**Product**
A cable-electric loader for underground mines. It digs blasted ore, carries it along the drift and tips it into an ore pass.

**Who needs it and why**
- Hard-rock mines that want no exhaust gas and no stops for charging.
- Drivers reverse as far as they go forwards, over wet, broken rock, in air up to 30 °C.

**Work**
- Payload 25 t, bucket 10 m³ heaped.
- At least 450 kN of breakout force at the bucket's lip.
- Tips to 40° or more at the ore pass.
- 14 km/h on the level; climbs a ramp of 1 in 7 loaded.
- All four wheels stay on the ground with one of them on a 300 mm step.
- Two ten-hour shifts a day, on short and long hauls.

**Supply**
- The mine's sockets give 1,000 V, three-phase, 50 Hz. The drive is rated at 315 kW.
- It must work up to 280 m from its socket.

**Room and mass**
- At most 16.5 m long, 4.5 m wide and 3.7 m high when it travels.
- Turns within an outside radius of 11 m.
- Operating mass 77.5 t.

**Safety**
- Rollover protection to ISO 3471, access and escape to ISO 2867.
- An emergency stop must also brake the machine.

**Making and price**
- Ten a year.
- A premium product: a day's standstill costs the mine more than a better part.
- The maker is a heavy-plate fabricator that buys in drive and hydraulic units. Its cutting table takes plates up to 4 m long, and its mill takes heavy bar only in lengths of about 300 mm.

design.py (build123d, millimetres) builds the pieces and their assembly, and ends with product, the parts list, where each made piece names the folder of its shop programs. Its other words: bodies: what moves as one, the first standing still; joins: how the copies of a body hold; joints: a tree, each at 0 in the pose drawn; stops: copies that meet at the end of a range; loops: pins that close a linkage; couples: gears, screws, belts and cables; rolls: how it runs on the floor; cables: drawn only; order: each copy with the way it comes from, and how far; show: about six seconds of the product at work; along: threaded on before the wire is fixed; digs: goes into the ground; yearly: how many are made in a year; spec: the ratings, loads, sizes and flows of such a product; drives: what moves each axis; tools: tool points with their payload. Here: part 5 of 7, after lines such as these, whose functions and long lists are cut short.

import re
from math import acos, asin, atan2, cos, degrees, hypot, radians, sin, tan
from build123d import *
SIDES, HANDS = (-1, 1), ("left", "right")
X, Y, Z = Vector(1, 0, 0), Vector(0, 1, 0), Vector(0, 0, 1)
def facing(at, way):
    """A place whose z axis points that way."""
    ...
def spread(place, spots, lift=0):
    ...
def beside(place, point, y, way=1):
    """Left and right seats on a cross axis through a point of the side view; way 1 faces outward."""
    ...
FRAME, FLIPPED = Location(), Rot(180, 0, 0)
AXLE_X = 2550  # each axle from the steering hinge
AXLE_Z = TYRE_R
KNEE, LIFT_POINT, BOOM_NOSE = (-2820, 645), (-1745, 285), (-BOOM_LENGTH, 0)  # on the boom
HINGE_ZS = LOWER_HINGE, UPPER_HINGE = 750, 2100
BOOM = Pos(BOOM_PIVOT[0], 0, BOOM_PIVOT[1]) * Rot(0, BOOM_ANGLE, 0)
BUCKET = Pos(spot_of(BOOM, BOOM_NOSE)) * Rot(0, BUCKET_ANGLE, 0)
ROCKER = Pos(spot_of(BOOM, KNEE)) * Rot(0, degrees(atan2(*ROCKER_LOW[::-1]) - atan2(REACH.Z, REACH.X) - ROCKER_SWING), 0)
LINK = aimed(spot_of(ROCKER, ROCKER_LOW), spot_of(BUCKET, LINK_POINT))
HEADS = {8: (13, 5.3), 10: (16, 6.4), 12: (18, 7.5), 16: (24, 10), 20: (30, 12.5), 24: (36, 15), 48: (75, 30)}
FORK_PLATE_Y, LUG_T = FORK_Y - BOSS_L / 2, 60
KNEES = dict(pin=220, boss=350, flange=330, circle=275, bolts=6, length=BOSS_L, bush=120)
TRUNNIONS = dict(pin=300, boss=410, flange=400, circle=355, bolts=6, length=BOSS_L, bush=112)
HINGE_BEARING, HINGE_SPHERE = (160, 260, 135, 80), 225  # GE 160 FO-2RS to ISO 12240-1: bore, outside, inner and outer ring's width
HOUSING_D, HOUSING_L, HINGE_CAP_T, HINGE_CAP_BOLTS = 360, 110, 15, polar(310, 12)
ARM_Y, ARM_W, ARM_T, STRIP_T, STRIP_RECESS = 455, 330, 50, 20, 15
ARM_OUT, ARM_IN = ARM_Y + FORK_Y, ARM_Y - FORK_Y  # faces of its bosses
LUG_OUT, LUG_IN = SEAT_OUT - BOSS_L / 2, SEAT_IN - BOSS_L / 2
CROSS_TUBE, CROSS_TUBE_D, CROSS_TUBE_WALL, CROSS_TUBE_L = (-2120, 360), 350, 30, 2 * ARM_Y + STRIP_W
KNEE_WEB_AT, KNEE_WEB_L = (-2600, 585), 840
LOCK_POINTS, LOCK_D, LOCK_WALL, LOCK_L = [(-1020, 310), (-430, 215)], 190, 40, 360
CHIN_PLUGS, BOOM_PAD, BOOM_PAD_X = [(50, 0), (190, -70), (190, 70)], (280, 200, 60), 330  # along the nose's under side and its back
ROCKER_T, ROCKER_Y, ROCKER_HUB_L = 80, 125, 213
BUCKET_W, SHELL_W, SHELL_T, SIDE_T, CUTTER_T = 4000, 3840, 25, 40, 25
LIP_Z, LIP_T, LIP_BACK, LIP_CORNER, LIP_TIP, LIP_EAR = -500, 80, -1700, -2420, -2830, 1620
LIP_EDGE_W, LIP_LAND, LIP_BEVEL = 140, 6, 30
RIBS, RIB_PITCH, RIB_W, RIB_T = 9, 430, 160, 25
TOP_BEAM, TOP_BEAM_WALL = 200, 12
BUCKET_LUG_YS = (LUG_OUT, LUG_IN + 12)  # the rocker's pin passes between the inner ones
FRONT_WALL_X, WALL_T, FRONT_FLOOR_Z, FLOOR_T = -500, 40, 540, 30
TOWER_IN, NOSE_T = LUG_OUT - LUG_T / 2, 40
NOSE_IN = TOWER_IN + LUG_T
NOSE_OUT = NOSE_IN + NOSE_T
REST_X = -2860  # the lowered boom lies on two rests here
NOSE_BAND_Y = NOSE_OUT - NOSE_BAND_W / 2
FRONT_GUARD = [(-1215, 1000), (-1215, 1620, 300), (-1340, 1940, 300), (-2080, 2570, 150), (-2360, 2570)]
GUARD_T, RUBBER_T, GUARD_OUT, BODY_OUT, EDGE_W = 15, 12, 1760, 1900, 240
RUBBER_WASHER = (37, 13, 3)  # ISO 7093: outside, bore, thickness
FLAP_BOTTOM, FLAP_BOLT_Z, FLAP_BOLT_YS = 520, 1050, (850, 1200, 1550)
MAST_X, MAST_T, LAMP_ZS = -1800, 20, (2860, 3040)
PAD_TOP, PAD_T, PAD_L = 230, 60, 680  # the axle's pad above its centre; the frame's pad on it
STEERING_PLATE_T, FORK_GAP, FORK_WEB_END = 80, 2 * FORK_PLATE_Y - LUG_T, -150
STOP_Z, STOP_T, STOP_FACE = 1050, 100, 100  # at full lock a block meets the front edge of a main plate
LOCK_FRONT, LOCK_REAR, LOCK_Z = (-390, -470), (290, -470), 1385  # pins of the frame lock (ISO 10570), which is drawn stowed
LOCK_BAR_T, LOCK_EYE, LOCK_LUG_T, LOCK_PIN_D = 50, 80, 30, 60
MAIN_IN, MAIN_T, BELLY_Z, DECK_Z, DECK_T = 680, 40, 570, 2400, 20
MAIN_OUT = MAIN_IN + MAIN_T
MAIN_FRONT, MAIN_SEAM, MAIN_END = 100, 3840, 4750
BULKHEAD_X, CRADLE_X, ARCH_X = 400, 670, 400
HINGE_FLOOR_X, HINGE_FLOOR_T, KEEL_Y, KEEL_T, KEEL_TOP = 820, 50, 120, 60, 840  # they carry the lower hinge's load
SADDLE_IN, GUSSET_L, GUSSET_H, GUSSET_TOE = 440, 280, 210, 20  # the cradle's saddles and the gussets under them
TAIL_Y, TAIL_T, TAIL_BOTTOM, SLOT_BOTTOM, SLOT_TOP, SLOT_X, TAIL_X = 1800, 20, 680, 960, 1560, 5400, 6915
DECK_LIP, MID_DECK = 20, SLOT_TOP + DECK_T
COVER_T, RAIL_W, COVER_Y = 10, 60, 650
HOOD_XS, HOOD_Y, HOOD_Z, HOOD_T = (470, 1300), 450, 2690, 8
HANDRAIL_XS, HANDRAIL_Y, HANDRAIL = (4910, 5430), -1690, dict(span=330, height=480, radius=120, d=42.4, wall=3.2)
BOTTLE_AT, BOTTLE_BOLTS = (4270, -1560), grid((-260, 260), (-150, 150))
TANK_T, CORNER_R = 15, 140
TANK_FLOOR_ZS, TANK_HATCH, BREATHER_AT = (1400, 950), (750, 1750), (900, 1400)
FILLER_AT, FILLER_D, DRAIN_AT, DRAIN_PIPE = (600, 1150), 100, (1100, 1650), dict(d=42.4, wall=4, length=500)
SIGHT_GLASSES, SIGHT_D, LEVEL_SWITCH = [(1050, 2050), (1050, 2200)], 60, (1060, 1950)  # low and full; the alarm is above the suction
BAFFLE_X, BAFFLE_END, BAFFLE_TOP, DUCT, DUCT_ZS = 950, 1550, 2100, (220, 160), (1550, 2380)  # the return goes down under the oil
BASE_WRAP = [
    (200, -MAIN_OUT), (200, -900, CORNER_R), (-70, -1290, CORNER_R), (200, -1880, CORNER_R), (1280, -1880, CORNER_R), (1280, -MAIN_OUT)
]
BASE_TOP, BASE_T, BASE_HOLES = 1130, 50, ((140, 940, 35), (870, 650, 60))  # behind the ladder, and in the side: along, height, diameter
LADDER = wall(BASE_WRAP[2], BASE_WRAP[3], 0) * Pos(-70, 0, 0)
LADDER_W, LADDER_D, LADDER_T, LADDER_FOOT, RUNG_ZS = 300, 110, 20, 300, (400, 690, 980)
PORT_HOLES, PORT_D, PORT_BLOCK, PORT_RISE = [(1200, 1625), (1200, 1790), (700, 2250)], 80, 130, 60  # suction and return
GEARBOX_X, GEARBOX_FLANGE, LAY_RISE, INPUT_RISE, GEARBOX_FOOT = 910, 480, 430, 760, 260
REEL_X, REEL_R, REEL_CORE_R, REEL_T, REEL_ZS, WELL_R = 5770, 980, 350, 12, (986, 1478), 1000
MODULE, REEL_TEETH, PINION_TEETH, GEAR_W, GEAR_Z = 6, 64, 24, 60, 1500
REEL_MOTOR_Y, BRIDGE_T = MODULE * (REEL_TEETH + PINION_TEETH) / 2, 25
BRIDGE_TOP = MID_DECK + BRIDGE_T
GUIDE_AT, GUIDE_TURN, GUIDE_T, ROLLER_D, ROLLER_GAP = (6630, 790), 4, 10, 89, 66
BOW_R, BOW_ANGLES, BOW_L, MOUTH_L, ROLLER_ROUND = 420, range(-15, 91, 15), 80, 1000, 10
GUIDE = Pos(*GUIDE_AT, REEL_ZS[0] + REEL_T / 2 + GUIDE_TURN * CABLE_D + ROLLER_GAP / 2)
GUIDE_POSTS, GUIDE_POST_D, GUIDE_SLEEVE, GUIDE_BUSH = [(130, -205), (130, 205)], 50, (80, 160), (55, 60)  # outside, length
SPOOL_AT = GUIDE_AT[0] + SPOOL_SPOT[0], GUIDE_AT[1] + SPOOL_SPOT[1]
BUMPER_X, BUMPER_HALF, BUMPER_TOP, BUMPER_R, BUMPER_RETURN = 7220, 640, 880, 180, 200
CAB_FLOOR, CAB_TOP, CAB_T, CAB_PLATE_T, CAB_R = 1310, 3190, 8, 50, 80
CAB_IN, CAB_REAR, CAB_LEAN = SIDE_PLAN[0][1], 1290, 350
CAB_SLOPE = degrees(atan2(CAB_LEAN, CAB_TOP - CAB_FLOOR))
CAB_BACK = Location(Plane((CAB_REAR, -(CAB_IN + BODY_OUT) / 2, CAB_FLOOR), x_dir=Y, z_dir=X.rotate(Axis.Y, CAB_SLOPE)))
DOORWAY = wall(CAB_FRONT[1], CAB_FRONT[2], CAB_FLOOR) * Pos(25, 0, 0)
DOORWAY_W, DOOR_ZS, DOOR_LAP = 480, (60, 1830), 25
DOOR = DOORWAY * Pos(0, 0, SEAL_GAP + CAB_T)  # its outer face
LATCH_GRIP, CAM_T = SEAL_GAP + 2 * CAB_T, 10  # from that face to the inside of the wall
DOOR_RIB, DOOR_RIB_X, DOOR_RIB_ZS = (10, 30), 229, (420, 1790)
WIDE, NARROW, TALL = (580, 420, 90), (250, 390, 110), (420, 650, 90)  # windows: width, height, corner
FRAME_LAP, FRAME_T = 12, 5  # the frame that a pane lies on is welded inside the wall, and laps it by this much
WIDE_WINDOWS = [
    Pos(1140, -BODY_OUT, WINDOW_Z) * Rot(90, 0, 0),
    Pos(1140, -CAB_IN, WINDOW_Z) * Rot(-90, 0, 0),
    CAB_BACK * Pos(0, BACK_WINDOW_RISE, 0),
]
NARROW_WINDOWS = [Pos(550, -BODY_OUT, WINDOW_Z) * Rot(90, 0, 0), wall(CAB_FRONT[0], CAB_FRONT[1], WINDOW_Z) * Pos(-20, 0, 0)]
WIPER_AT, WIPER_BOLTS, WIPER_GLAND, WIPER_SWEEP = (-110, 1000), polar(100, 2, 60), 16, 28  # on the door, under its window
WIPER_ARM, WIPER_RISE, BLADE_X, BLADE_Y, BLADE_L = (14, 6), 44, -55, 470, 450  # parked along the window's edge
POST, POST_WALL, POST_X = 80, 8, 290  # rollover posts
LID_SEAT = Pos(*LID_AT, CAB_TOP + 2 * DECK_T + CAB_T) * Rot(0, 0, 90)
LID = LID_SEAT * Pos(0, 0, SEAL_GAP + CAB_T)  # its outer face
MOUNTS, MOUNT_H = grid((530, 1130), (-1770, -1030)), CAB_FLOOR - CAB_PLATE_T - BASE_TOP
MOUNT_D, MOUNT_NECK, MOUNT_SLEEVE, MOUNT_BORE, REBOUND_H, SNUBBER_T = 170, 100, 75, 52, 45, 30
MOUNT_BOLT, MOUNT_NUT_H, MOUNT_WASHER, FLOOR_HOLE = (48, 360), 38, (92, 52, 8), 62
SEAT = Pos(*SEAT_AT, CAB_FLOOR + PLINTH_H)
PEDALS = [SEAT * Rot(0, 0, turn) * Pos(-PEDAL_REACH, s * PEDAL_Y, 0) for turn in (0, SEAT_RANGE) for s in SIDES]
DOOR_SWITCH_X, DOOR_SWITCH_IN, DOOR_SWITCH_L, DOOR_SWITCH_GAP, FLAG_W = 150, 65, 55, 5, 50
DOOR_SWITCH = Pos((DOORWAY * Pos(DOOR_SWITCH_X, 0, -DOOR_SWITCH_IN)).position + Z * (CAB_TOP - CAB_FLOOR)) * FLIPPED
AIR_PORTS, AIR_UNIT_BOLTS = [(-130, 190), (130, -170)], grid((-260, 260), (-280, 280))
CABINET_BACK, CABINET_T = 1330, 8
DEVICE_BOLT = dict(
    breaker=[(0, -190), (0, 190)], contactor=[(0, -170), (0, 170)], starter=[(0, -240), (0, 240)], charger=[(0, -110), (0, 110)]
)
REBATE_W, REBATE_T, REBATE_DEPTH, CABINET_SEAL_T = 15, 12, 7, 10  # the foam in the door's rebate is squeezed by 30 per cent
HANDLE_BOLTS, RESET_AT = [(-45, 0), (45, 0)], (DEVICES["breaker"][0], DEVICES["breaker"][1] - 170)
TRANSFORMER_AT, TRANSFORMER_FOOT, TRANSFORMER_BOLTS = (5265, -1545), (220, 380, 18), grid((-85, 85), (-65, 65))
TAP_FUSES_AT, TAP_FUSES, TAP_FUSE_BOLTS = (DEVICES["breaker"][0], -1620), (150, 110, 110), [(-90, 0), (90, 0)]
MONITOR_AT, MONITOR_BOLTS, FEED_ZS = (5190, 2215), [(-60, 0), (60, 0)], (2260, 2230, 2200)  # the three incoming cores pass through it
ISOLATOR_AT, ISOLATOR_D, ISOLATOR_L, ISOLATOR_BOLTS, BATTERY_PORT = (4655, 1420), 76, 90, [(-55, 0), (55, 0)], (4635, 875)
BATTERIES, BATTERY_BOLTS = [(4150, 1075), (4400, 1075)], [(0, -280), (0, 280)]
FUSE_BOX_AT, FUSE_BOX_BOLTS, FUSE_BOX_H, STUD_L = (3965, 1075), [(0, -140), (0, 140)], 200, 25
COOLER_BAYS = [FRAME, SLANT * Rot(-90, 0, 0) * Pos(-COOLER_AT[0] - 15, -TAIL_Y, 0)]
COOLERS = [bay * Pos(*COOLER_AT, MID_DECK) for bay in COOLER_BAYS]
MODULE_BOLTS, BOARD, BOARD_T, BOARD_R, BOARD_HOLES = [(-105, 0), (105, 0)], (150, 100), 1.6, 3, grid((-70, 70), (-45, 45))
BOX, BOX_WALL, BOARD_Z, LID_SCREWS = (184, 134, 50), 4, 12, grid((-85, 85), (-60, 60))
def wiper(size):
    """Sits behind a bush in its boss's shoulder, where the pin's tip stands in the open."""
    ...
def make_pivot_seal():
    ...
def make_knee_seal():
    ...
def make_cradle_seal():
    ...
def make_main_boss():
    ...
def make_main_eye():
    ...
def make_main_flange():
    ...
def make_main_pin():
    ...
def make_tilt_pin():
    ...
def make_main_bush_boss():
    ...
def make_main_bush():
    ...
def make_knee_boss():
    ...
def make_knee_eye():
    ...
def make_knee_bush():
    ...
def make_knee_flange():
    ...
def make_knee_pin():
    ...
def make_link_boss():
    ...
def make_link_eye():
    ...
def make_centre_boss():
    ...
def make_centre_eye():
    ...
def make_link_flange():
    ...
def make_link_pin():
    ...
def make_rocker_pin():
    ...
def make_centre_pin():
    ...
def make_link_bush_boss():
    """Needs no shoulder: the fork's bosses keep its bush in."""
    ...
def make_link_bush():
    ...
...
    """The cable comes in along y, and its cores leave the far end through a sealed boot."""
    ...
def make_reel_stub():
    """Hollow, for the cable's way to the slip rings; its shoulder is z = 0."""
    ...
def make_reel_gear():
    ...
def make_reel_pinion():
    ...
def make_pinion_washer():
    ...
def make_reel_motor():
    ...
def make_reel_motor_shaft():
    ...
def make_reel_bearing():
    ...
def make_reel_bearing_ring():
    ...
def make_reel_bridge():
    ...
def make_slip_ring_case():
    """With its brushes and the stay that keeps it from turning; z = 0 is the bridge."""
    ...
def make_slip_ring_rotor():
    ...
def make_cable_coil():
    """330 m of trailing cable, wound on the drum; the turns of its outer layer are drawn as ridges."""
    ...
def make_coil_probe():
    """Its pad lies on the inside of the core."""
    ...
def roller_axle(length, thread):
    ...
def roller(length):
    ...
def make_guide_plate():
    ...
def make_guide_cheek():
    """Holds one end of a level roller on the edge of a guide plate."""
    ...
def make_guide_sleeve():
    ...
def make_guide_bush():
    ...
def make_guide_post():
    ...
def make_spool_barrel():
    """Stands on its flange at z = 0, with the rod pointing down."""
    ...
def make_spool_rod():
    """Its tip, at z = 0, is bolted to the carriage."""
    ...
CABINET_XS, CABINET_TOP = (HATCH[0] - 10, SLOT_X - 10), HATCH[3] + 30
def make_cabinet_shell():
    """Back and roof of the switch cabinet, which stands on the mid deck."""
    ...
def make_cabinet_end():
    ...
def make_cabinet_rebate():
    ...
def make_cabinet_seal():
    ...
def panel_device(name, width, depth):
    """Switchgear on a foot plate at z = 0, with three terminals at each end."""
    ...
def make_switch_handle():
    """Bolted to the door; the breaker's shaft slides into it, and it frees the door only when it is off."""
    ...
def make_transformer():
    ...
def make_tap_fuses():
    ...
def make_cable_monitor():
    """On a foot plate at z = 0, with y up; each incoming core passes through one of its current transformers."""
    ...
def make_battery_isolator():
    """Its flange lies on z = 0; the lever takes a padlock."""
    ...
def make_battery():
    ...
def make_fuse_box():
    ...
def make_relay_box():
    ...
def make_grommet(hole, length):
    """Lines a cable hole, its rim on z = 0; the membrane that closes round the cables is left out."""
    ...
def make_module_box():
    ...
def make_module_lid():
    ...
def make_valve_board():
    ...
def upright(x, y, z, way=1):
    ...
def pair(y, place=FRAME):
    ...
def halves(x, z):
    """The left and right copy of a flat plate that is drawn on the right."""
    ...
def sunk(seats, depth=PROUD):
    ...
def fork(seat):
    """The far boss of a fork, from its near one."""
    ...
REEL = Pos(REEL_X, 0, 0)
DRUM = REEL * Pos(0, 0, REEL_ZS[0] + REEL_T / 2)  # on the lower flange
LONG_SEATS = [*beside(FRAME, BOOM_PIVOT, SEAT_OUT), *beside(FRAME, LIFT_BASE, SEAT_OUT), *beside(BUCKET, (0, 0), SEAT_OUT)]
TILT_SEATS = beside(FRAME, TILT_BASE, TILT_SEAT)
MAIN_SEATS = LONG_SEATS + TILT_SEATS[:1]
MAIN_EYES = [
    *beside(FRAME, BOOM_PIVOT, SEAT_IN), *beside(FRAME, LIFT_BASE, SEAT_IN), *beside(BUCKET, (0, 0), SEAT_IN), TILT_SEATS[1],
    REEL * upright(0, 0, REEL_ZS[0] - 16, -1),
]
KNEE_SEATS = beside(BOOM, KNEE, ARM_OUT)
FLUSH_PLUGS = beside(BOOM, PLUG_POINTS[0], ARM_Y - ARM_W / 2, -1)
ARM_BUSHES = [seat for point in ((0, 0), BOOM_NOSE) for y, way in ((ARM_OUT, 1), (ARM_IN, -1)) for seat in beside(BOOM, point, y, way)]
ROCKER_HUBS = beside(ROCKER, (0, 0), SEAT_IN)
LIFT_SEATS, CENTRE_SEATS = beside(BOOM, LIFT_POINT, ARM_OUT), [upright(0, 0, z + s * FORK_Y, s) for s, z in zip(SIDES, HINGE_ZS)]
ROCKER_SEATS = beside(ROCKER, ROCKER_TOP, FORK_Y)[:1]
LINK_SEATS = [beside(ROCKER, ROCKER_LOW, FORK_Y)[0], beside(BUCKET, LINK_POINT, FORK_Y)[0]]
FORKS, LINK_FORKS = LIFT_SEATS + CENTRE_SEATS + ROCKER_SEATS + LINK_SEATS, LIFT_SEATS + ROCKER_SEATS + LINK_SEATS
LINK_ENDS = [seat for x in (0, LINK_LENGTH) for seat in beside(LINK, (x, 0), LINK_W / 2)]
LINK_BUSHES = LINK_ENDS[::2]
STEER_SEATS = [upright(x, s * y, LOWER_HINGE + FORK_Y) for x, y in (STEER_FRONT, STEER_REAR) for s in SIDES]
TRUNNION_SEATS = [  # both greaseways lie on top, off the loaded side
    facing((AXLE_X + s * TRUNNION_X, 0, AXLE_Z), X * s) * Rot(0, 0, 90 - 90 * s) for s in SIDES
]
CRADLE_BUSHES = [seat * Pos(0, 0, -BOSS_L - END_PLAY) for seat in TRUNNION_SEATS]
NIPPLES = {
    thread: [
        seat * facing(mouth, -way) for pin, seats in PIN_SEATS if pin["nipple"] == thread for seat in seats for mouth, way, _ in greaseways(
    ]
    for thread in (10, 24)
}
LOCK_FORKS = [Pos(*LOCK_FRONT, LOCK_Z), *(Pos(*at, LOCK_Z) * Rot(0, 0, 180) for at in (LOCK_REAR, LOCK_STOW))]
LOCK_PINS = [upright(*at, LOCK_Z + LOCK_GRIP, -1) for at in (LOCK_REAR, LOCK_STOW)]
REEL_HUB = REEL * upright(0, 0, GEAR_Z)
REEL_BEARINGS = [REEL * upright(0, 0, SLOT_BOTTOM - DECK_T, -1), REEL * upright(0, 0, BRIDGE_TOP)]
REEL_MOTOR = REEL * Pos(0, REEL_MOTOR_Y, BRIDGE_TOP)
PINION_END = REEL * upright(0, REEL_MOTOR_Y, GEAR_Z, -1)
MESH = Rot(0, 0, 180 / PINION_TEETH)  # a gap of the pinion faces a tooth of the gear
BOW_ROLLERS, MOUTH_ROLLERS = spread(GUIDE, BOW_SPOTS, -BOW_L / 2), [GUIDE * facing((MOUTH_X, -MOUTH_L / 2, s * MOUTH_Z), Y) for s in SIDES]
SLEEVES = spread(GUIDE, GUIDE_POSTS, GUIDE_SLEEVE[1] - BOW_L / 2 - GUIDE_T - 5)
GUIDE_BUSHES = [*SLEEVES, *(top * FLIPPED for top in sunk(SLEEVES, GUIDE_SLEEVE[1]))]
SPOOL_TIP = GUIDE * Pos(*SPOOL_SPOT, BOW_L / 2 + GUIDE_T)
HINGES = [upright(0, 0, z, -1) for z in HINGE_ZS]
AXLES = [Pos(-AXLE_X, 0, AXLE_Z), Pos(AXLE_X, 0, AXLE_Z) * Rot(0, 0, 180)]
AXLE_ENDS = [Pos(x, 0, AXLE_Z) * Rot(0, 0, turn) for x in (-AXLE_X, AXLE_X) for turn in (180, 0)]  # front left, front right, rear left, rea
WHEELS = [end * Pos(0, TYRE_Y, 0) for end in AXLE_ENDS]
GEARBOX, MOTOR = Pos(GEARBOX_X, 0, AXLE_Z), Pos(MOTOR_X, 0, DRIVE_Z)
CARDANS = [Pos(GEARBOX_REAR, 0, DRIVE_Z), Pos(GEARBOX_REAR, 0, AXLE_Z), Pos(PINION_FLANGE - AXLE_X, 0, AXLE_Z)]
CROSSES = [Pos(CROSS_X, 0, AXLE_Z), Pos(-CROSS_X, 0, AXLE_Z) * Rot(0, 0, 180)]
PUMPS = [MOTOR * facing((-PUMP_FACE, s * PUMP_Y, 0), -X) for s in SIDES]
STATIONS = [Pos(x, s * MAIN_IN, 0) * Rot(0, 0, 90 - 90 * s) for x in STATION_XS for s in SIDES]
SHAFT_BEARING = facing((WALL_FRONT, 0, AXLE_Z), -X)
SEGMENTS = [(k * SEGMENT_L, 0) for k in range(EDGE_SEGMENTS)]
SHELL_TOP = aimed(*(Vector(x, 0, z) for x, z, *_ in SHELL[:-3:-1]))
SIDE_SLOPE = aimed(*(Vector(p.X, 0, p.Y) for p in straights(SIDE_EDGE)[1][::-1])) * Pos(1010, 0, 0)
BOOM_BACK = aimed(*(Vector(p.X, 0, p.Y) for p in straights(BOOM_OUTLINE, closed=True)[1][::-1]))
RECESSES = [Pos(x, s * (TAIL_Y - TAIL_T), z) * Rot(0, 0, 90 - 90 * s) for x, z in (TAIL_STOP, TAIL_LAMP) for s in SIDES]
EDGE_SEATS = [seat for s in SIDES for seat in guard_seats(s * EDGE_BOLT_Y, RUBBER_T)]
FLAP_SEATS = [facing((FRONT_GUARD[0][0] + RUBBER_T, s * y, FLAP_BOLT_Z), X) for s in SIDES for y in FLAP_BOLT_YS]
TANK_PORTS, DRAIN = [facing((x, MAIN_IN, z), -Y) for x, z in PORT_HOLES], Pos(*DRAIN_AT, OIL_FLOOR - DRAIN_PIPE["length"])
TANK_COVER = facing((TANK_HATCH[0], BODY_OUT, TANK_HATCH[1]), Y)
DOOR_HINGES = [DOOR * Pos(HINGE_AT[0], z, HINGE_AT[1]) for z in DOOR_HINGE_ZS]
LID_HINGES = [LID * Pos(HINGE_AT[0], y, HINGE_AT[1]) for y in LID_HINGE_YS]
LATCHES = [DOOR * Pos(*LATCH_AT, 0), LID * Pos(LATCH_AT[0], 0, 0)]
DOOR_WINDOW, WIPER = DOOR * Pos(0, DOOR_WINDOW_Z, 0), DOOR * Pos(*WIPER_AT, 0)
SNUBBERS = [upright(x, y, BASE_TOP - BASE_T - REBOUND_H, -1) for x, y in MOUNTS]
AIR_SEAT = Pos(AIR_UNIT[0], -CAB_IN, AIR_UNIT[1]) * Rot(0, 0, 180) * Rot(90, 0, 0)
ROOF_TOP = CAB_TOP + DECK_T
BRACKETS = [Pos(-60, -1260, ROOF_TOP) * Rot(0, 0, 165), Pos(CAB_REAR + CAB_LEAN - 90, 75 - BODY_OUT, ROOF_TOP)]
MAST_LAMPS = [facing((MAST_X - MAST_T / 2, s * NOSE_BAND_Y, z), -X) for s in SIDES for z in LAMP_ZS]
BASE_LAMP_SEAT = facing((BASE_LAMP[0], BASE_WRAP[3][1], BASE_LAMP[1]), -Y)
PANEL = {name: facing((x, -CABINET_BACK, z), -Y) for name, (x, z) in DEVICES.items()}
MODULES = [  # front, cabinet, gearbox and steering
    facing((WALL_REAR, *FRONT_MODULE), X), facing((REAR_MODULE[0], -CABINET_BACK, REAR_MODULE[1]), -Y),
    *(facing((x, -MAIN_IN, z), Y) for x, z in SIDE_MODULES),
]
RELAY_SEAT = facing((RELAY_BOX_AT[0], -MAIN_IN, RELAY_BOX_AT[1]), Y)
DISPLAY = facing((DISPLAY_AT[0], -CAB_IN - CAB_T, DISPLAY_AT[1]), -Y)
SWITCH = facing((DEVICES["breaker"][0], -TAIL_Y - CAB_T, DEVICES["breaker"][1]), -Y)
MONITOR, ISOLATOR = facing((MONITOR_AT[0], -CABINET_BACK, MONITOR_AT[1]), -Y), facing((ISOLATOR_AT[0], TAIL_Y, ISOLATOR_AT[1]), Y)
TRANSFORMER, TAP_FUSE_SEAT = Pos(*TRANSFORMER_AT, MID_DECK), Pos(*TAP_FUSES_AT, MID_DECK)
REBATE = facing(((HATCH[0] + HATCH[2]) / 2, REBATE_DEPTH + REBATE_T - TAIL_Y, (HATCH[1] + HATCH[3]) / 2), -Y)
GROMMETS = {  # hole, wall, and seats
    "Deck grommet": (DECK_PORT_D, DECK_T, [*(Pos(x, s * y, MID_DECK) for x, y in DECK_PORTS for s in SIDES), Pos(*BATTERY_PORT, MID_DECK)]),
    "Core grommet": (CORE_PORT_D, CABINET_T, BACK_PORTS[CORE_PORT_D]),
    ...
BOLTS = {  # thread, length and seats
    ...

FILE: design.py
    "Latch bolt": (8, 16, [latch * Pos(0, 0, -LATCH_GRIP - CAM_T - 2) * FLIPPED for latch in LATCHES]),
    "Wiper bolt": (8, 16, spread(WIPER, WIPER_BOLTS, 8)),
    "Mount bolt": (*MOUNT_BOLT, spread(Pos(0, 0, CAB_FLOOR), MOUNTS, MOUNT_WASHER[2])),
    "Sill bolt": (10, 25, sunk(SILL_SEATS, -CAB_T)),
    "Air unit bolt": (12, 25, spread(AIR_SEAT * FLIPPED, AIR_UNIT_BOLTS, CAB_T)),
    "Floor bolt": (12, 25, sunk(FLOOR_SEATS, -15)),
    "Panel bolt": (
        8, 16,
        [place for name, seat in PANEL.items() for place in spread(seat, DEVICE_BOLT[name], 8)]
        + [place for seat in (*MODULES, RELAY_SEAT) for place in spread(seat, MODULE_BOLTS, 8)]
        + spread(MONITOR, MONITOR_BOLTS, 8) + spread(TAP_FUSE_SEAT, TAP_FUSE_BOLTS, 8)
    ),
    "Transformer bolt": (12, 35, spread(TRANSFORMER * FLIPPED, TRANSFORMER_BOLTS, DECK_T)),
    "Handle bolt": (8, 25, spread(SWITCH * FLIPPED, HANDLE_BOLTS, CAB_T) + spread(ISOLATOR, ISOLATOR_BOLTS, 8)),
    "Board screw": (3, 8, [place for seat in MODULES for place in spread(seat, BOARD_HOLES, BOARD_Z + BOARD_T)]),
    "Lid screw": (4, 12, [place for seat in MODULES for place in spread(seat, LID_SCREWS, BOX[2] + BOX_WALL)]),
    "Deck bolt": (16, 35, spread(Pos(0, 0, MID_DECK), DECK_BOLTS, 15)),
    "Lamp bolt": (12, 35, [seat * Pos(0, 0, -MAST_T) * FLIPPED for seat in MAST_LAMPS] + [BASE_LAMP_SEAT * Pos(0, 0, -TANK_T) * FLIPPED]),
    "Cabin bolt": (12, 25, [bracket * Pos(190, 0, COVER_T) for bracket in BRACKETS] + [DISPLAY * Pos(0, 0, -CAB_T) * FLIPPED]),
}


def bolts(name):
    d, length, seats = BOLTS[name]
    return copies((make_bolt if d in HEADS else make_screw)(d, length), seats)


def grommets(name):
    hole, wall, seats = GROMMETS[name]
    return copies(make_grommet(hole, wall), seats)


def copies(piece, places):
    return [place * piece for place in places]


if __name__ == "__main__":
    assembly = Compound(children=[
        # bucket
        BUCKET * Pos(0, 0, LIP_Z) * make_bucket_lip(),  # Bucket lip-1
        *copies(make_left_cutting_edge(), spread(BUCKET * Pos(LIP_TIP, 0, LIP_Z) * Rot(0, 0, SPADE_ANGLE - 90), SEGMENTS)),  # Left cutting edge
        *copies(make_right_cutting_edge(), spread(BUCKET * Pos(LIP_CORNER, LIP_EAR, LIP_Z) * Rot(0, 0, -SPADE_ANGLE - 90), SEGMENTS)),  # Right cutting edge
        *copies(make_corner_edge(), [
            BUCKET * Pos(LIP_FRONT - LIP_EDGE_W, y, LIP_Z) * Rot(0, 0, -90)
            for y in (-LIP_EAR - EAR_L, BUCKET_W / 2, -LIP_EAR, LIP_EAR + EAR_L)
        ]),  # Corner edge
        BUCKET * make_bucket_floor(),  # Bucket floor-1
        BUCKET * make_bucket_back(),  # Bucket back-1
        BUCKET * make_heel_plate(),  # Heel plate-1
        *copies(make_heel_web(), [place for y in BUCKET_LUG_YS for place in pair(y, BUCKET)]),  # Heel web
        *copies(make_bucket_rib(), [BUCKET * Pos(0, (k - RIBS // 2) * RIB_PITCH, 0) for k in range(RIBS)]),  # Bucket rib
        *copies(make_bucket_side(), pair((SHELL_W + SIDE_T) / 2, BUCKET)),  # Bucket side
        *copies(make_side_cutter(), pair((SHELL_W + CUTTER_T) / 2 + SIDE_T, BUCKET)),  # Side cutter
        *copies(make_heel_pad(), pair((SHELL_W + CUTTER_T) / 2 + SIDE_T, BUCKET * Pos(-420, 0, -130) * Rot(0, -60, 0))),  # Heel pad
        BUCKET * SHELL_TOP * Pos(TOP_BEAM / 2 + 10, 0, -SHELL_T - TOP_BEAM / 2) * make_bucket_beam(),  # Bucket beam-1
        *copies(make_bucket_lug(), [place for y in BUCKET_LUG_YS for place in pair(y, BUCKET)]),  # Bucket lug
        *copies(make_link_lug(), pair(FORK_PLATE_Y, BUCKET)),  # Link lug
        # boom, rocker and link
        *copies(make_boom_outer_plate(), pair(ARM_Y + (ARM_W - ARM_T) / 2, BOOM)),  # Boom outer plate
        *copies(make_boom_inner_plate(), pair(ARM_Y - (ARM_W - ARM_T) / 2, BOOM)),  # Boom inner plate
        *copies(make_boom_foot_plate(), pair(ARM_Y + (ARM_W - ARM_T) / 2, BOOM) + pair(ARM_Y - (ARM_W - ARM_T) / 2, BOOM)),  # Boom foot plate
        *copies(make_boom_foot_strip(), pair(ARM_Y, BOOM)),  # Boom foot strip
        *copies(make_boom_top_strip(), pair(ARM_Y, BOOM)),  # Boom top strip
        *copies(make_boom_under_strip(), pair(ARM_Y, BOOM)),  # Boom under strip
        *copies(make_boom_pocket_strip(), pair(ARM_Y, BOOM)),  # Boom pocket strip
        *copies(make_knee_web(), pair(ARM_Y, BOOM * Pos(KNEE_WEB_AT[0], 0, KNEE_WEB_AT[1]))),  # Knee web
        beside(BOOM, CROSS_TUBE, 0)[0] * make_boom_cross_tube(),  # Boom cross tube-1
        *copies(make_lock_sleeve(), [seat for point in LOCK_POINTS for seat in beside(BOOM, point, ARM_Y)]),  # Lock sleeve
        *copies(
            make_lifting_lug(),
            pair(ARM_Y + 90, BOOM * BOOM_BACK * Pos(690, 0, -STRIP_RECESS)) + pair((SHELL_W + SIDE_T) / 2, BUCKET * SIDE_SLOPE)
        ),  # Lifting lug
        *copies(make_boom_pad(), [arm * on_boom_edge(3) * Pos(BOOM_PAD_X, 0, 0) for arm in pair(ARM_Y, BOOM)]),  # Boom pad
        *bolts("Boom plug"),  # Boom plug
        *copies(make_flush_plug(), FLUSH_PLUGS),  # Flush plug
        *copies(make_rocker_plate(), pair(ROCKER_Y, ROCKER)),  # Rocker plate
        *copies(make_rocker_web(), [ROCKER * Pos(0, 0, z) for z in (480, -480)]),  # Rocker web
        *copies(make_rocker_hub(), sunk(ROCKER_HUBS)),  # Rocker hub
        LINK * make_bucket_link(),  # Bucket link-1
        # pivots
        *copies(make_main_boss(), MAIN_SEATS + [REEL_HUB]),  # Main boss
        *copies(make_main_eye(), MAIN_EYES),  # Main eye
        *copies(make_main_pin(), LONG_SEATS),  # Main pin
        TILT_SEATS[0] * make_tilt_pin(),  # Tilt pin-1
        *copies(make_main_flange(), MAIN_SEATS),  # Main flange
        *copies(make_main_bush_boss(), sunk(ARM_BUSHES)),  # Main bush boss
        *copies(make_main_bush(), ARM_BUSHES),  # Main bush
        *copies(make_knee_boss(), KNEE_SEATS),  # Knee boss
        *copies(make_knee_eye(), beside(BOOM, KNEE, ARM_IN, -1)),  # Knee eye
        *copies(make_knee_bush(), ROCKER_HUBS),  # Knee bush
        *copies(make_knee_pin(), KNEE_SEATS),  # Knee pin
        *copies(make_knee_flange(), KNEE_SEATS),  # Knee flange
        *copies(make_link_boss(), LINK_FORKS),  # Link boss
        *copies(make_link_eye(), map(fork, LINK_FORKS)),  # Link eye
        *copies(make_centre_boss(), CENTRE_SEATS),  # Centre boss
        *copies(make_centre_eye(), map(fork, CENTRE_SEATS)),  # Centre eye
        *copies(make_link_pin(), LIFT_SEATS + LINK_SEATS),  # Link pin
        *copies(make_centre_pin(), CENTRE_SEATS),  # Centre pin
        ROCKER_SEATS[0] * make_rocker_pin(),  # Rocker pin-1
        *copies(make_link_flange(), FORKS),  # Link flange
        *copies(make_link_bush_boss(), sunk(LINK_BUSHES)),  # Link bush boss
        *copies(make_link_bush(), LINK_BUSHES),  # Link bush
        *copies(make_steering_boss(), STEER_SEATS),  # Steering boss
        *copies(make_steering_eye(), map(fork, STEER_SEATS)),  # Steering eye
        *copies(make_steering_pin(), STEER_SEATS),  # Steering pin
        *copies(make_steering_flange(), STEER_SEATS),  # Steering flange
        *copies(make_trunnion_boss(), TRUNNION_SEATS),  # Trunnion boss
        *copies(make_trunnion(), TRUNNION_SEATS),  # Trunnion
        *copies(make_trunnion_flange(), TRUNNION_SEATS),  # Trunnion flange
        *copies(make_cradle_boss(), sunk(CRADLE_BUSHES)),  # Cradle boss
        *copies(make_cradle_bush(), CRADLE_BUSHES),  # Cradle bush
        *copies(make_hinge_housing(), HINGES),  # Hinge housing
        *copies(make_hinge_bearing_outer(), HINGES),  # Hinge bearing outer
        *copies(make_hinge_bearing_inner(), HINGES),  # Hinge bearing inner
        *bolts("Pin bolt"),  # Pin bolt
        *bolts("Steering pin bolt"),  # Steering pin bolt
        *copies(make_hinge_cap(), [seat * Pos(0, 0, HOUSING_L / 2) * FLIPPED for seat in HINGES]),  # Hinge cap
        *bolts("Hinge cap bolt"),  # Hinge cap bolt
        *copies(make_hinge_spacer(), [upright(0, 0, LOWER_HINGE + s * HINGE_BEARING[2] / 2, -s) for s in SIDES]),  # Hinge spacer
        *copies(make_pivot_seal(), sunk(ARM_BUSHES + LINK_ENDS)),  # Pivot seal
        *copies(make_knee_seal(), sunk(ROCKER_HUBS)),  # Knee seal
        *copies(make_cradle_seal(), sunk(CRADLE_BUSHES)),  # Cradle seal
        *copies(wiper(KNEES), sunk(ROCKER_HUBS, KNEES["bush"])),  # Knee wiper
        *copies(wiper(TRUNNIONS), sunk(CRADLE_BUSHES, TRUNNIONS["bush"])),  # Cradle wiper
        *copies(grease_nipple(24), NIPPLES[24]),  # Grease nipple
        *copies(grease_nipple(10), NIPPLES[10]),  # Small grease nipple
        # cylinders
        *copies(make_lift_barrel(), LIFT_BARRELS),  # Lift barrel
        *copies(make_lift_rod(), [place * Pos(LIFT_SPAN, 0, 0) for place in LIFT_BARRELS]),  # Lift rod
        TILT_BARREL * make_tilt_barrel(),  # Tilt barrel-1
        TILT_BARREL * Pos(TILT_SPAN, 0, 0) * make_tilt_rod(),  # Tilt rod-1
        *copies(make_steering_barrel(), STEER_BARRELS),  # Steering barrel
        *copies(make_steering_rod(), [place * Pos(STEER_SPAN, 0, 0) for place in STEER_BARRELS]),  # Steering rod
        # front frame
        *copies(make_tower_plate(), pair(LUG_OUT)),  # Tower plate
        *copies(make_inner_tower(), pair(LUG_IN)),  # Inner tower
        *copies(make_nose_plate(), pair(NOSE_IN + NOSE_T / 2)),  # Nose plate
        *copies(make_nose_band(), pair(NOSE_BAND_Y)),  # Nose band
        *copies(make_boom_rest(), [Pos(REST_X, 0, 0) * Rot(0, 0, 90 - 90 * s) for s in SIDES]),  # Boom rest
        Pos(FRONT_WALL_X, 0, 0) * make_front_wall(),  # Front wall-1
        make_front_floor(),  # Front floor-1
        *copies(make_axle_pad(), halves(-AXLE_X, PAD_Z + PAD_T / 2)),  # Axle pad
        *copies(make_steering_plate(), [Pos(0, 0, LOWER_HINGE + s * (FORK_GAP + STEERING_PLATE_T) / 2) for s in SIDES]),  # Steering plate
        *copies(make_fork_web(), pair(LUG_IN, Pos(0, 0, LOWER_HINGE))),  # Fork web
        *copies(make_hinge_plate(), [Pos(0, 0, UPPER_HINGE + s * FORK_PLATE_Y) for s in SIDES]),  # Hinge plate
        *copies(make_steering_stop(), halves(0, STOP_Z)),  # Steering stop
        *copies(make_lock_lug(), [place * Pos(0, 0, s * (LOCK_GRIP - LOCK_LUG_T / 2)) for place in LOCK_FORKS for s in SIDES]),  # Lock lug
        Pos(LOCK_REAR[0], LOCK_REAR[1] + LOCK_SPAN / 2, LOCK_Z - 1) * Rot(0, 0, 90) * make_lock_bar(),  # Lock bar-1
        *copies(make_lock_pin(), LOCK_PINS),  # Lock pin
        *copies(make_spring_cotter(), sunk(LOCK_PINS, -COTTER_Z)),  # Spring cotter
        Pos(0, -GUARD_Y, 0) * make_left_mudguard(),  # Left mudguard-1
        Pos(0, GUARD_Y, 0) * make_right_mudguard(),  # Right mudguard-1
        *copies(make_guard_flange(), pair(NOSE_OUT + DECK_T / 2)),  # Guard flange
        *bolts("Guard bolt"),  # Guard bolt
        Pos(0, EDGE_W / 2 - BODY_OUT, 0) * make_left_guard_edge(),  # Left guard edge-1
        Pos(0, BODY_OUT - EDGE_W / 2, 0) * make_right_guard_edge(),  # Right guard edge-1
        *copies(make_mud_flap(), pair(FLAP_BOLT_YS[1], Pos(FRONT_GUARD[0][0] + RUBBER_T / 2, 0, 0))),  # Mud flap
        *copies(washer(*RUBBER_WASHER), EDGE_SEATS + FLAP_SEATS),  # Guard washer
        *bolts("Edge bolt"),  # Edge bolt
        *bolts("Flap bolt"),  # Flap bolt
        *copies(make_lamp_mast(), pair(NOSE_BAND_Y, Pos(MAST_X, 0, 0))),  # Lamp mast
        # rear frame
        *copies(make_main_plate(), pair(MAIN_IN + MAIN_T / 2)),  # Main plate
        *copies(make_motor_bay_plate(), pair(MAIN_IN + MAIN_T / 2)),  # Motor bay plate
        Pos(BULKHEAD_X, 0, 0) * make_front_bulkhead(),  # Front bulkhead-1
        Pos(0, 0, LOWER_HINGE) * make_lower_tongue(),  # Lower tongue-1
        Pos(0, 0, UPPER_HINGE) * make_upper_tongue(),  # Upper tongue-1
        Pos(0, 0, BELLY_Z) * make_hinge_floor(),  # Hinge floor-1
        *copies(make_keel(), pair(KEEL_Y)),  # Keel
        *copies(make_trunnion_wall(), [Pos(AXLE_X + s * TRUNNION_WALL_X, 0, 0) for s in SIDES]),  # Trunnion wall
        *copies(make_steering_anchor(), [place for s in SIDES for place in halves(0, LOWER_HINGE + s * FORK_PLATE_Y)]),  # Steering anchor
        *copies(make_gearbox_shelf(), halves(GEARBOX_X, AXLE_Z + GEARBOX_FOOT - PAD_T / 2)),  # Gearbox shelf
        Pos(0, 0, BED_Z + BED_T / 2) * make_motor_bed(),  # Motor bed-1
        *copies(make_front_rail(), pair(COVER_Y, Pos(0, 0, DECK_Z - DECK_T / 2))),  # Front rail
        *copies(make_rear_rail(), pair(COVER_Y, Pos(0, 0, DECK_Z - DECK_T / 2))),  # Rear rail
        *copies(make_rear_mudguard(), pair((BODY_OUT + MAIN_OUT) / 2)),  # Rear mudguard
        *copies(make_mudguard_cheek(), pair(MAIN_OUT - DECK_T / 2)),  # Mudguard cheek
        *copies(make_mudguard_rim(), pair(BODY_OUT + GUARD_T / 2)),  # Mudguard rim
        Pos(MAIN_END + FLOOR_T / 2, 0, 0) * make_reel_bulkhead(),  # Reel bulkhead-1
        *copies(make_tail_beam(), pair(MAIN_IN + MAIN_T / 2)),  # Tail beam
        Pos(0, TAIL_T / 2 - TAIL_Y, 0) * make_tail_side(),  # Tail side-1
        Pos(0, TAIL_Y - TAIL_T / 2, 0) * make_right_tail_side(),  # Right tail side-1
        halves(0, (MID_DECK + DECK_Z) / 2)[0] * make_upper_tail_wrap(),  # Upper tail wrap-1
        halves(0, (MID_DECK + DECK_Z) / 2)[1] * make_cooler_wrap(),  # Cooler wrap-1
        *copies(make_lower_tail_wrap(), halves(0, (TAIL_BOTTOM + SLOT_BOTTOM - DECK_T) / 2)),  # Lower tail wrap
        make_tail_bumper(),  # Tail bumper-1
        Pos(0, 0, BUMPER_TOP) * make_bumper_deck(),  # Bumper deck-1
        Pos(0, MAIN_IN + MAIN_T / 2, 0) * make_bumper_web(),  # Bumper web-1
        *copies(make_recess_back(), RECESSES),  # Recess back
        *copies(make_side_floor(), halves(0, TAIL_BOTTOM + DECK_T * 1.5)),  # Side floor
        Pos(0, 0, SLOT_BOTTOM - DECK_T / 2) * make_front_reel_floor(),  # Front reel floor-1
        Pos(0, 0, SLOT_BOTTOM - DECK_T / 2) * make_reel_floor(),  # Reel floor-1
        halves(0, MID_DECK - DECK_T / 2)[0] * make_left_mid_deck(),  # Left mid deck-1
        halves(0, MID_DECK - DECK_T / 2)[1] * make_right_mid_deck(),  # Right mid deck-1
        halves(0, DECK_Z + DECK_T / 2)[0] * make_left_top_deck(),  # Left top deck-1
        halves(0, DECK_Z + DECK_T / 2)[1] * make_right_top_deck(),  # Right top deck-1
        *copies(make_handrail(), [Pos(x, HANDRAIL_Y, DECK_Z + DECK_T) for x in HANDRAIL_XS]),  # Handrail
        *copies(make_rubbing_strip(), pair(TAIL_Y + RUBBER_T / 2)),  # Rubbing strip
        *copies(make_short_rubbing_strip(), pair(TAIL_Y + RUBBER_T / 2)),  # Short rubbing strip
        make_tank_shell(),  # Tank shell-1
        Pos(0, 0, DECK_Z - TANK_T / 2) * make_tank_top(),  # Tank top-1
        *copies(make_tank_floor(), [Pos(0, 0, z) for z in TANK_FLOOR_ZS]),  # Tank floor
        *copies(tank_port(valve=True), TANK_PORTS[:2]),  # Suction port
        TANK_PORTS[2] * tank_port(valve=False),  # Tank port-1
        Pos(BAFFLE_X, 0, 0) * make_tank_baffle(),  # Tank baffle-1
        Pos(PORT_HOLES[2][0], MAIN_OUT, DUCT_ZS[0]) * make_return_duct(),  # Return duct-1
        DRAIN * make_drain_pipe(),  # Drain pipe-1
        DRAIN * make_drain_valve(),  # Drain valve-1
        Pos(*FILLER_AT, DECK_Z) * make_filler_neck(),  # Filler neck-1
        *copies(make_sight_glass(), [facing((x, BODY_OUT, z), Y) for x, z in SIGHT_GLASSES]),  # Sight glass
        facing((LEVEL_SWITCH[0], MAIN_IN, LEVEL_SWITCH[1]), -Y) * make_level_switch(),  # Level switch-1
        TANK_COVER * Pos(0, 0, -TANK_T) * make_tank_ring(),  # Tank ring-1
        TANK_COVER * Pos(0, 0, -TANK_T) * make_tank_seal(),  # Tank seal-1
        TANK_COVER * make_tank_hatch(),  # Tank hatch-1
        *bolts("Tank bolt"),  # Tank bolt
        Pos(*BREATHER_AT, DECK_Z) * make_breather(),  # Breather-1
        make_cabin_base(),  # Cabin base-1
        Pos(BULKHEAD_X, 0, 0) * make_base_web(),  # Base web-1
        Pos(0, 0, BELLY_Z + HINGE_FLOOR_T / 2) * make_base_floor(),  # Base floor-1
        Pos(0, 0, BASE_TOP - BASE_T / 2) * make_base_top(),  # Base top-1
        Pos(520, BASE_WRAP[3][1] + TANK_T + DECK_T / 2, BELLY_Z) * make_base_skid(),  # Base skid-1
        *copies(make_ladder_rail(), [LADDER * Pos(s * LADDER_W / 2, 0, 0) for s in SIDES]),  # Ladder rail
        *copies(make_ladder_rung(), [LADDER * Pos(0, z, LADDER_D / 2 + 5) for z in RUNG_ZS]),  # Ladder rung
        # covers
        Pos(0, 0, DECK_Z + COVER_T / 2) * make_gearbox_cover(),  # Gearbox cover-1
        make_gearbox_hood(),  # Gearbox hood-1

        *copies(make_hood_side(), pair(HOOD_Y - HOOD_T / 2)),  # Hood side
        Pos(0, 0, DECK_Z + COVER_T / 2) * make_pump_cover(),  # Pump cover-1
        Pos(0, 0, DECK_Z + COVER_T / 2) * make_motor_cover(),  # Motor cover-1
        *copies(make_reel_cover(), halves(0, DECK_Z + DECK_T + COVER_T / 2)),  # Reel cover
        Pos(0, 0, DECK_Z + DECK_T) * make_battery_cover(),  # Battery cover-1
        *bolts("Cover bolt"),  # Cover bolt
        Pos(0, -TAIL_Y - CAB_T / 2, 0) * make_cabinet_door(),  # Cabinet door-1
        *copies(make_cooler_grille(), [bay * Pos(0, TAIL_Y + CAB_T / 2, 0) for bay in COOLER_BAYS]),  # Cooler grille
        *bolts("Hatch bolt"),  # Hatch bolt
        Pos(0, 0, BELLY_Z - DECK_T / 2) * make_belly_guard(),  # Belly guard-1
        *bolts("Belly bolt"),  # Belly bolt
        Pos(*BOTTLE_AT, DECK_Z + DECK_T) * make_extinguisher(),  # Extinguisher-1
        *bolts("Extinguisher bolt"),  # Extinguisher bolt
        # cradle, axles and wheels
        *copies(make_cradle_end(), [Pos(AXLE_X + s * CRADLE_X, 0, AXLE_Z) for s in SIDES]),  # Cradle end
        *copies(make_cradle_saddle(), halves(AXLE_X, PAD_Z + PAD_T / 2)),  # Cradle saddle
        *copies(make_cradle_web(), pair(535, Pos(AXLE_X, 0, PAD_Z + PAD_T))),  # Cradle web
        *copies(
            make_cradle_gusset(),
            [place * Rot(0, 0, turn) for turn in (180, 0) for place in pair(SADDLE_IN + FLOOR_T / 2, Pos(AXLE_X, 0, PAD_Z))]
        ),  # Cradle gusset
        *copies(make_axle_housing(), AXLES),  # Axle housing
        *copies(make_axle_pinion(), AXLES),  # Axle pinion
        *copies(roller_bearing(PINION_BEARING), [axle * facing((x, 0, 0), X) for axle in AXLES for x in PINION_BEARING_XS]),  # Pinion bearing
        *copies(make_differential(), AXLES),  # Differential
        *copies(roller_bearing(CARRIER_BEARING), [end * facing((0, CARRIER_BEARING_Y, 0), Y) for end in AXLE_ENDS]),  # Carrier bearing
        *copies(make_half_shaft(), AXLE_ENDS),  # Half shaft
        *copies(make_wheel_hub(), AXLE_ENDS),  # Wheel hub
        *copies(make_wheel_bearing(), [end * facing((0, y, 0), Y * s) for end in AXLE_ENDS for s, y in zip(SIDES, WHEEL_BEARING_YS)]),  # Wheel bearing
        *copies(make_ring_gear(), AXLE_ENDS),  # Ring gear
        *copies(make_brake_discs(), AXLE_ENDS),  # Brake discs
        *copies(make_brake_plates(), AXLE_ENDS),  # Brake plates
        *copies(make_brake_piston(), AXLE_ENDS),  # Brake piston
        *copies(make_face_seal(), AXLE_ENDS),  # Face seal
        *bolts("Axle bolt"),  # Axle bolt
        *copies(make_tyre(), WHEELS),  # Tyre
        *copies(make_rim(), WHEELS),  # Rim
        *copies(make_side_ring(), WHEELS),  # Side ring
        *copies(make_lock_ring(), WHEELS),  # Lock ring
        *bolts("Wheel bolt"),  # Wheel bolt
        # drive line
        MOTOR * make_motor_frame(),  # Motor frame-1
        MOTOR * make_motor_stator(),  # Motor stator-1
        MOTOR * make_motor_rotor(),  # Motor rotor-1
        *copies(roller_bearing(MOTOR_BEARING), [MOTOR * facing((x, 0, 0), X) for x in MOTOR_BEARING_XS]),  # Motor bearing
        *bolts("Motor bolt"),  # Motor bolt
        MOTOR * make_converter_case(),  # Converter case-1
        MOTOR * make_impeller(),  # Impeller-1
        MOTOR * make_turbine(),  # Turbine-1
        *bolts("Bell bolt"),  # Bell bolt
        *copies(make_pump(), PUMPS),  # Pump
        *bolts("Pump bolt"),  # Pump bolt
        GEARBOX * make_gearbox_case(),  # Gearbox case-1
        GEARBOX * Pos(0, 0, INPUT_RISE) * make_gearbox_input(),  # Gearbox input-1
        GEARBOX * Pos(0, 0, LAY_RISE) * make_gearbox_layshaft(),  # Gearbox layshaft-1
        GEARBOX * make_gearbox_output(),  # Gearbox output-1
        *bolts("Gearbox bolt"),  # Gearbox bolt
        CARDANS[0] * make_upper_cardan(),  # Upper cardan-1
        CARDANS[0] * slip_end(),  # Upper slip yoke-1
        CARDANS[1] * make_rear_cardan(),  # Rear cardan-1
        CARDANS[1] * slip_end(),  # Rear slip yoke-1
        CARDANS[2] * make_front_cardan(),  # Front cardan-1
        CARDANS[2] * slip_end(),  # Front slip yoke-1
        SHAFT_BEARING * make_shaft_bearing(),  # Shaft bearing-1
        *bolts("Shaft bearing bolt"),  # Shaft bearing bolt
        *copies(make_flange_yoke(), CROSSES),  # Flange yoke
        *copies(make_cardan_cross(), CROSSES),  # Cardan cross
        CROSSES[0] * make_cardan_sleeve(),  # Cardan sleeve-1
        CROSSES[1] * make_cardan_spline(),  # Cardan spline-1
        *bolts("Cardan bolt"),  # Cardan bolt
        # hydraulics
        Pos(WALL_FRONT, 0, 0) * make_main_valve(),  # Main valve-1
        *bolts("Valve bolt"),  # Valve bolt
        STATIONS[0] * make_steering_valve(),  # Steering valve-1
        STATIONS[1] * make_oil_filter(),  # Oil filter-1
        *copies(make_accumulator(), STATIONS[2:]),  # Accumulator
        *copies(make_cooler(), COOLERS),  # Cooler
        # cable reel
        *copies(make_reel_flange(), [REEL * Pos(0, 0, z) * Rot(0, 0, turn) for z, turn in zip(REEL_ZS, (0, -90))]),  # Reel flange
        DRUM * make_reel_core(),  # Reel core-1
        DRUM * SHOE_CENTRE * make_entry_shoe(),  # Entry shoe-1
        DRUM * CLEAT * make_cable_cleat(),  # Cable cleat-1
        *bolts("Cleat bolt"),  # Cleat bolt
        *copies(make_reel_stub(), REEL_BEARINGS),  # Reel stub
        DRUM * make_cable_coil(),  # Cable coil-1
        REEL_HUB * make_reel_gear(),  # Reel gear-1
        *bolts("Gear bolt"),  # Gear bolt
        *copies(make_reel_bearing(), REEL_BEARINGS),  # Reel bearing
        *copies(make_reel_bearing_ring(), REEL_BEARINGS),  # Reel bearing ring
        REEL * Pos(0, 0, BRIDGE_TOP - BRIDGE_T / 2) * make_reel_bridge(),  # Reel bridge-1
        REEL_MOTOR * make_reel_motor(),  # Reel motor-1
        REEL_MOTOR * MESH * make_reel_motor_shaft(),  # Reel motor shaft-1
        REEL * Pos(0, REEL_MOTOR_Y, GEAR_Z) * MESH * make_reel_pinion(),  # Reel pinion-1
        PINION_END * make_pinion_washer(),  # Pinion washer-1
        *bolts("Pinion bolt"),  # Pinion bolt
        REEL_BEARINGS[1] * make_slip_ring_case(),  # Slip ring case-1
        REEL_BEARINGS[1] * make_slip_ring_rotor(),  # Slip ring rotor-1
        *bolts("Rotor screw"),  # Rotor screw
        *bolts("Reel bolt"),  # Reel bolt
        REEL * Pos(0, 0, sum(REEL_ZS) / 2) * make_coil_probe(),  # Coil probe-1
        *copies(make_guide_plate(), [GUIDE * Pos(0, 0, s * (BOW_L + GUIDE_T) / 2) for s in SIDES]),  # Guide plate
        *copies(make_guide_cheek(), [
            place * turn for turn in (FLIPPED, FRAME) for place in pair((MOUTH_L + GUIDE_T) / 2, GUIDE)
        ]),  # Guide cheek
        *copies(make_guide_sleeve(), SLEEVES),  # Guide sleeve
        *copies(make_guide_bush(), GUIDE_BUSHES),  # Guide bush
        *copies(make_guide_post(), spread(Pos(*GUIDE_AT, SLOT_BOTTOM), GUIDE_POSTS)),  # Guide post
        *bolts("Post bolt"),  # Post bolt
        *copies(roller_axle(BOW_L, 12), BOW_ROLLERS),  # Bow axle
        *copies(roller(BOW_L), BOW_ROLLERS),  # Bow roller
        *bolts("Bow bolt"),  # Bow bolt
        *copies(roller_axle(MOUTH_L, 16), MOUTH_ROLLERS),  # Roller axle
        *copies(roller(MOUTH_L), MOUTH_ROLLERS),  # Guide roller
        *bolts("Roller bolt"),  # Roller bolt
        Pos(*SPOOL_AT, MID_DECK) * make_spool_barrel(),  # Spool barrel-1
        SPOOL_TIP * make_spool_rod(),  # Spool rod-1
        *bolts("Spool bolt"),  # Spool bolt
        # cabin
        make_cabin_shell(),  # Cabin shell-1
        Pos(0, -CAB_IN - CAB_T / 2, 0) * make_cabin_inner_wall(),  # Cabin inner wall-1
        CAB_BACK * make_cabin_back(),  # Cabin back-1
        Pos(0, 0, CAB_FLOOR - CAB_PLATE_T / 2) * make_cabin_floor(),  # Cabin floor-1
        make_cabin_sill(),  # Cabin sill-1
        *bolts("Sill bolt"),  # Sill bolt
        Pos(0, 0, CAB_TOP + DECK_T / 2) * make_cabin_roof(),  # Cabin roof-1
        Pos(0, 0, ROOF_TOP + DECK_T / 2) * make_roof_hatch(),  # Roof hatch-1
        *bolts("Roof bolt"),  # Roof bolt
        LID_SEAT * make_lid_frame(),  # Lid frame-1
        LID_SEAT * make_lid_seal(),  # Lid seal-1
        LID * make_escape_lid(),  # Escape lid-1
        *copies(make_front_post(), [Pos(POST_X, y, CAB_FLOOR) for y in (CAB_T + POST / 2 - BODY_OUT, -CAB_IN - CAB_T - POST / 2)]),  # Front post
        *copies(make_rear_post(), [
            Pos(CAB_REAR - (CAB_T + POST / 2) / cos(radians(CAB_SLOPE)), y, CAB_FLOOR) * Rot(0, CAB_SLOPE, 0)
            for y in (CAB_T + POST / 2 - BODY_OUT, -CAB_IN - CAB_T - POST / 2)
        ]),  # Rear post
        *copies(make_lamp_bracket(), BRACKETS),  # Lamp bracket
        *copies(make_grab_handle(), [
            facing((270, -BODY_OUT, 2250), -Y) * Rot(0, 0, 90), Pos(200, -1500, ROOF_TOP + DECK_T) * Rot(0, 0, 117)
        ]),  # Grab handle
        DOOR * make_door(),  # Door-1
        *copies(make_door_rib(), [DOOR * Pos(s * DOOR_RIB_X, DOOR_RIB_ZS[0], -CAB_T) for s in SIDES]),  # Door rib
        DOOR * Pos(DOOR_SWITCH_X, CAB_TOP - CAB_FLOOR - DOOR_SWITCH_L - DOOR_SWITCH_GAP, -CAB_T) * make_door_flag(),  # Door flag-1
        DOORWAY * Pos(0, sum(DOOR_ZS) / 2, 0) * make_door_seal(),  # Door seal-1
        *copies(make_hinge_pin_half(), DOOR_HINGES + LID_HINGES),  # Hinge pin half
        *copies(make_hinge_socket_half(), DOOR_HINGES + LID_HINGES),  # Hinge socket half
        *copies(make_latch_case(), LATCHES),  # Latch case
        *copies(make_latch_handle(), LATCHES),  # Latch handle
        *copies(make_latch_cam(), sunk(LATCHES, LATCH_GRIP)),  # Latch cam
        *copies(washer(24, 8.4, 2), sunk(LATCHES, LATCH_GRIP + CAM_T + 2)),  # Latch washer
        *bolts("Latch bolt"),  # Latch bolt
        *copies(pane(WIDE), WIDE_WINDOWS),  # Wide pane
        *copies(make_wide_gasket(), WIDE_WINDOWS),  # Wide gasket
        *copies(pane(NARROW), NARROW_WINDOWS),  # Narrow pane
        *copies(make_narrow_gasket(), NARROW_WINDOWS),  # Narrow gasket
        DOOR_WINDOW * pane(TALL),  # Door pane-1
        DOOR_WINDOW * make_door_gasket(),  # Door gasket-1
        *copies(make_wide_frame(), sunk(WIDE_WINDOWS, CAB_T + FRAME_T)),  # Wide frame
        *copies(make_narrow_frame(), sunk(NARROW_WINDOWS, CAB_T + FRAME_T)),  # Narrow frame
        DOOR_WINDOW * Pos(0, 0, -CAB_T - FRAME_T) * make_door_frame(),  # Door frame-1
        WIPER * make_wiper_motor(),  # Wiper motor-1
        WIPER * make_wiper_arm(),  # Wiper arm-1
        WIPER * Pos(BLADE_X, BLADE_Y, 0) * make_wiper_blade(),  # Wiper blade-1
        *bolts("Wiper bolt"),  # Wiper bolt
        DOOR_SWITCH * make_door_switch(),  # Door switch-1
        AIR_SEAT * make_air_conditioner(),  # Air conditioner-1
        *bolts("Air unit bolt"),  # Air unit bolt
        *copies(make_cabin_mount(), spread(Pos(0, 0, BASE_TOP), MOUNTS)),  # Cabin mount
        *copies(washer(MOUNT_D - 20, MOUNT_SLEEVE + 1, REBOUND_H), sunk(SNUBBERS, REBOUND_H)),  # Rebound cushion
        *copies(make_snubber_washer(), SNUBBERS),  # Snubber washer
        *copies(washer(*MOUNT_WASHER), spread(Pos(0, 0, CAB_FLOOR), MOUNTS)),  # Mount washer
        *bolts("Mount bolt"),  # Mount bolt
        *copies(make_mount_nut(), sunk(SNUBBERS, -SNUBBER_T)),  # Mount nut
        SEAT * make_seat_plinth(),  # Seat plinth-1
        SEAT * make_seat_base(),  # Seat base-1
        SEAT * make_seat(),  # Seat-1
        *copies(make_joystick(), [SEAT * Pos(at) for at in JOYSTICKS]),  # Joystick
        *copies(make_pedal(), PEDALS),  # Pedal
        *bolts("Floor bolt"),  # Floor bolt
        DISPLAY * make_display(),  # Display-1
        # electrics
        make_cabinet_shell(),  # Cabinet shell-1
        *copies(make_cabinet_end(), [Pos(x + s * CABINET_T / 2, 0, 0) for s, x in zip(SIDES, CABINET_XS)]),  # Cabinet end
        REBATE * make_cabinet_rebate(),  # Cabinet rebate-1
        REBATE * Pos(0, 0, REBATE_T) * make_cabinet_seal(),  # Cabinet seal-1
        PANEL["breaker"] * panel_device("breaker", 210, 180),  # Main breaker-1
        PANEL["contactor"] * panel_device("contactor", 210, 220),  # Contactor-1
        PANEL["starter"] * panel_device("starter", 210, 280),  # Soft starter-1
        PANEL["charger"] * panel_device("charger", 160, 140),  # Charger-1
        SWITCH * make_switch_handle(),  # Switch handle-1
        *bolts("Handle bolt"),  # Handle bolt
        *bolts("Panel bolt"),  # Panel bolt
        *copies(make_module_box(), MODULES),  # Module box
        *copies(make_module_lid(), [seat * Pos(0, 0, BOX[2]) for seat in MODULES]),  # Module lid
        *copies(make_valve_board(), [seat * Pos(0, 0, BOARD_Z) for seat in MODULES]),  # Valve board
        *bolts("Board screw"),  # Board screw
        *bolts("Lid screw"),  # Lid screw
        TRANSFORMER * make_transformer(),  # Transformer-1
        *bolts("Transformer bolt"),  # Transformer bolt
        TAP_FUSE_SEAT * make_tap_fuses(),  # Transformer fuses-1
        MONITOR * make_cable_monitor(),  # Cable monitor-1
        ISOLATOR * make_battery_isolator(),  # Battery isolator-1
        *copies(make_battery(), spread(Pos(0, 0, MID_DECK), BATTERIES)),  # Battery
        Pos(*FUSE_BOX_AT, MID_DECK) * make_fuse_box(),  # Fuse box-1
        RELAY_SEAT * make_relay_box(),  # Relay box-1
        *bolts("Deck bolt"),  # Deck bolt
        *grommets("Deck grommet"),  # Deck grommet
        *grommets("Core grommet"),  # Core grommet
        *grommets("Loom grommet"),  # Loom grommet
        *grommets("Sheet grommet"),  # Sheet grommet
        *grommets("Frame grommet"),  # Frame grommet
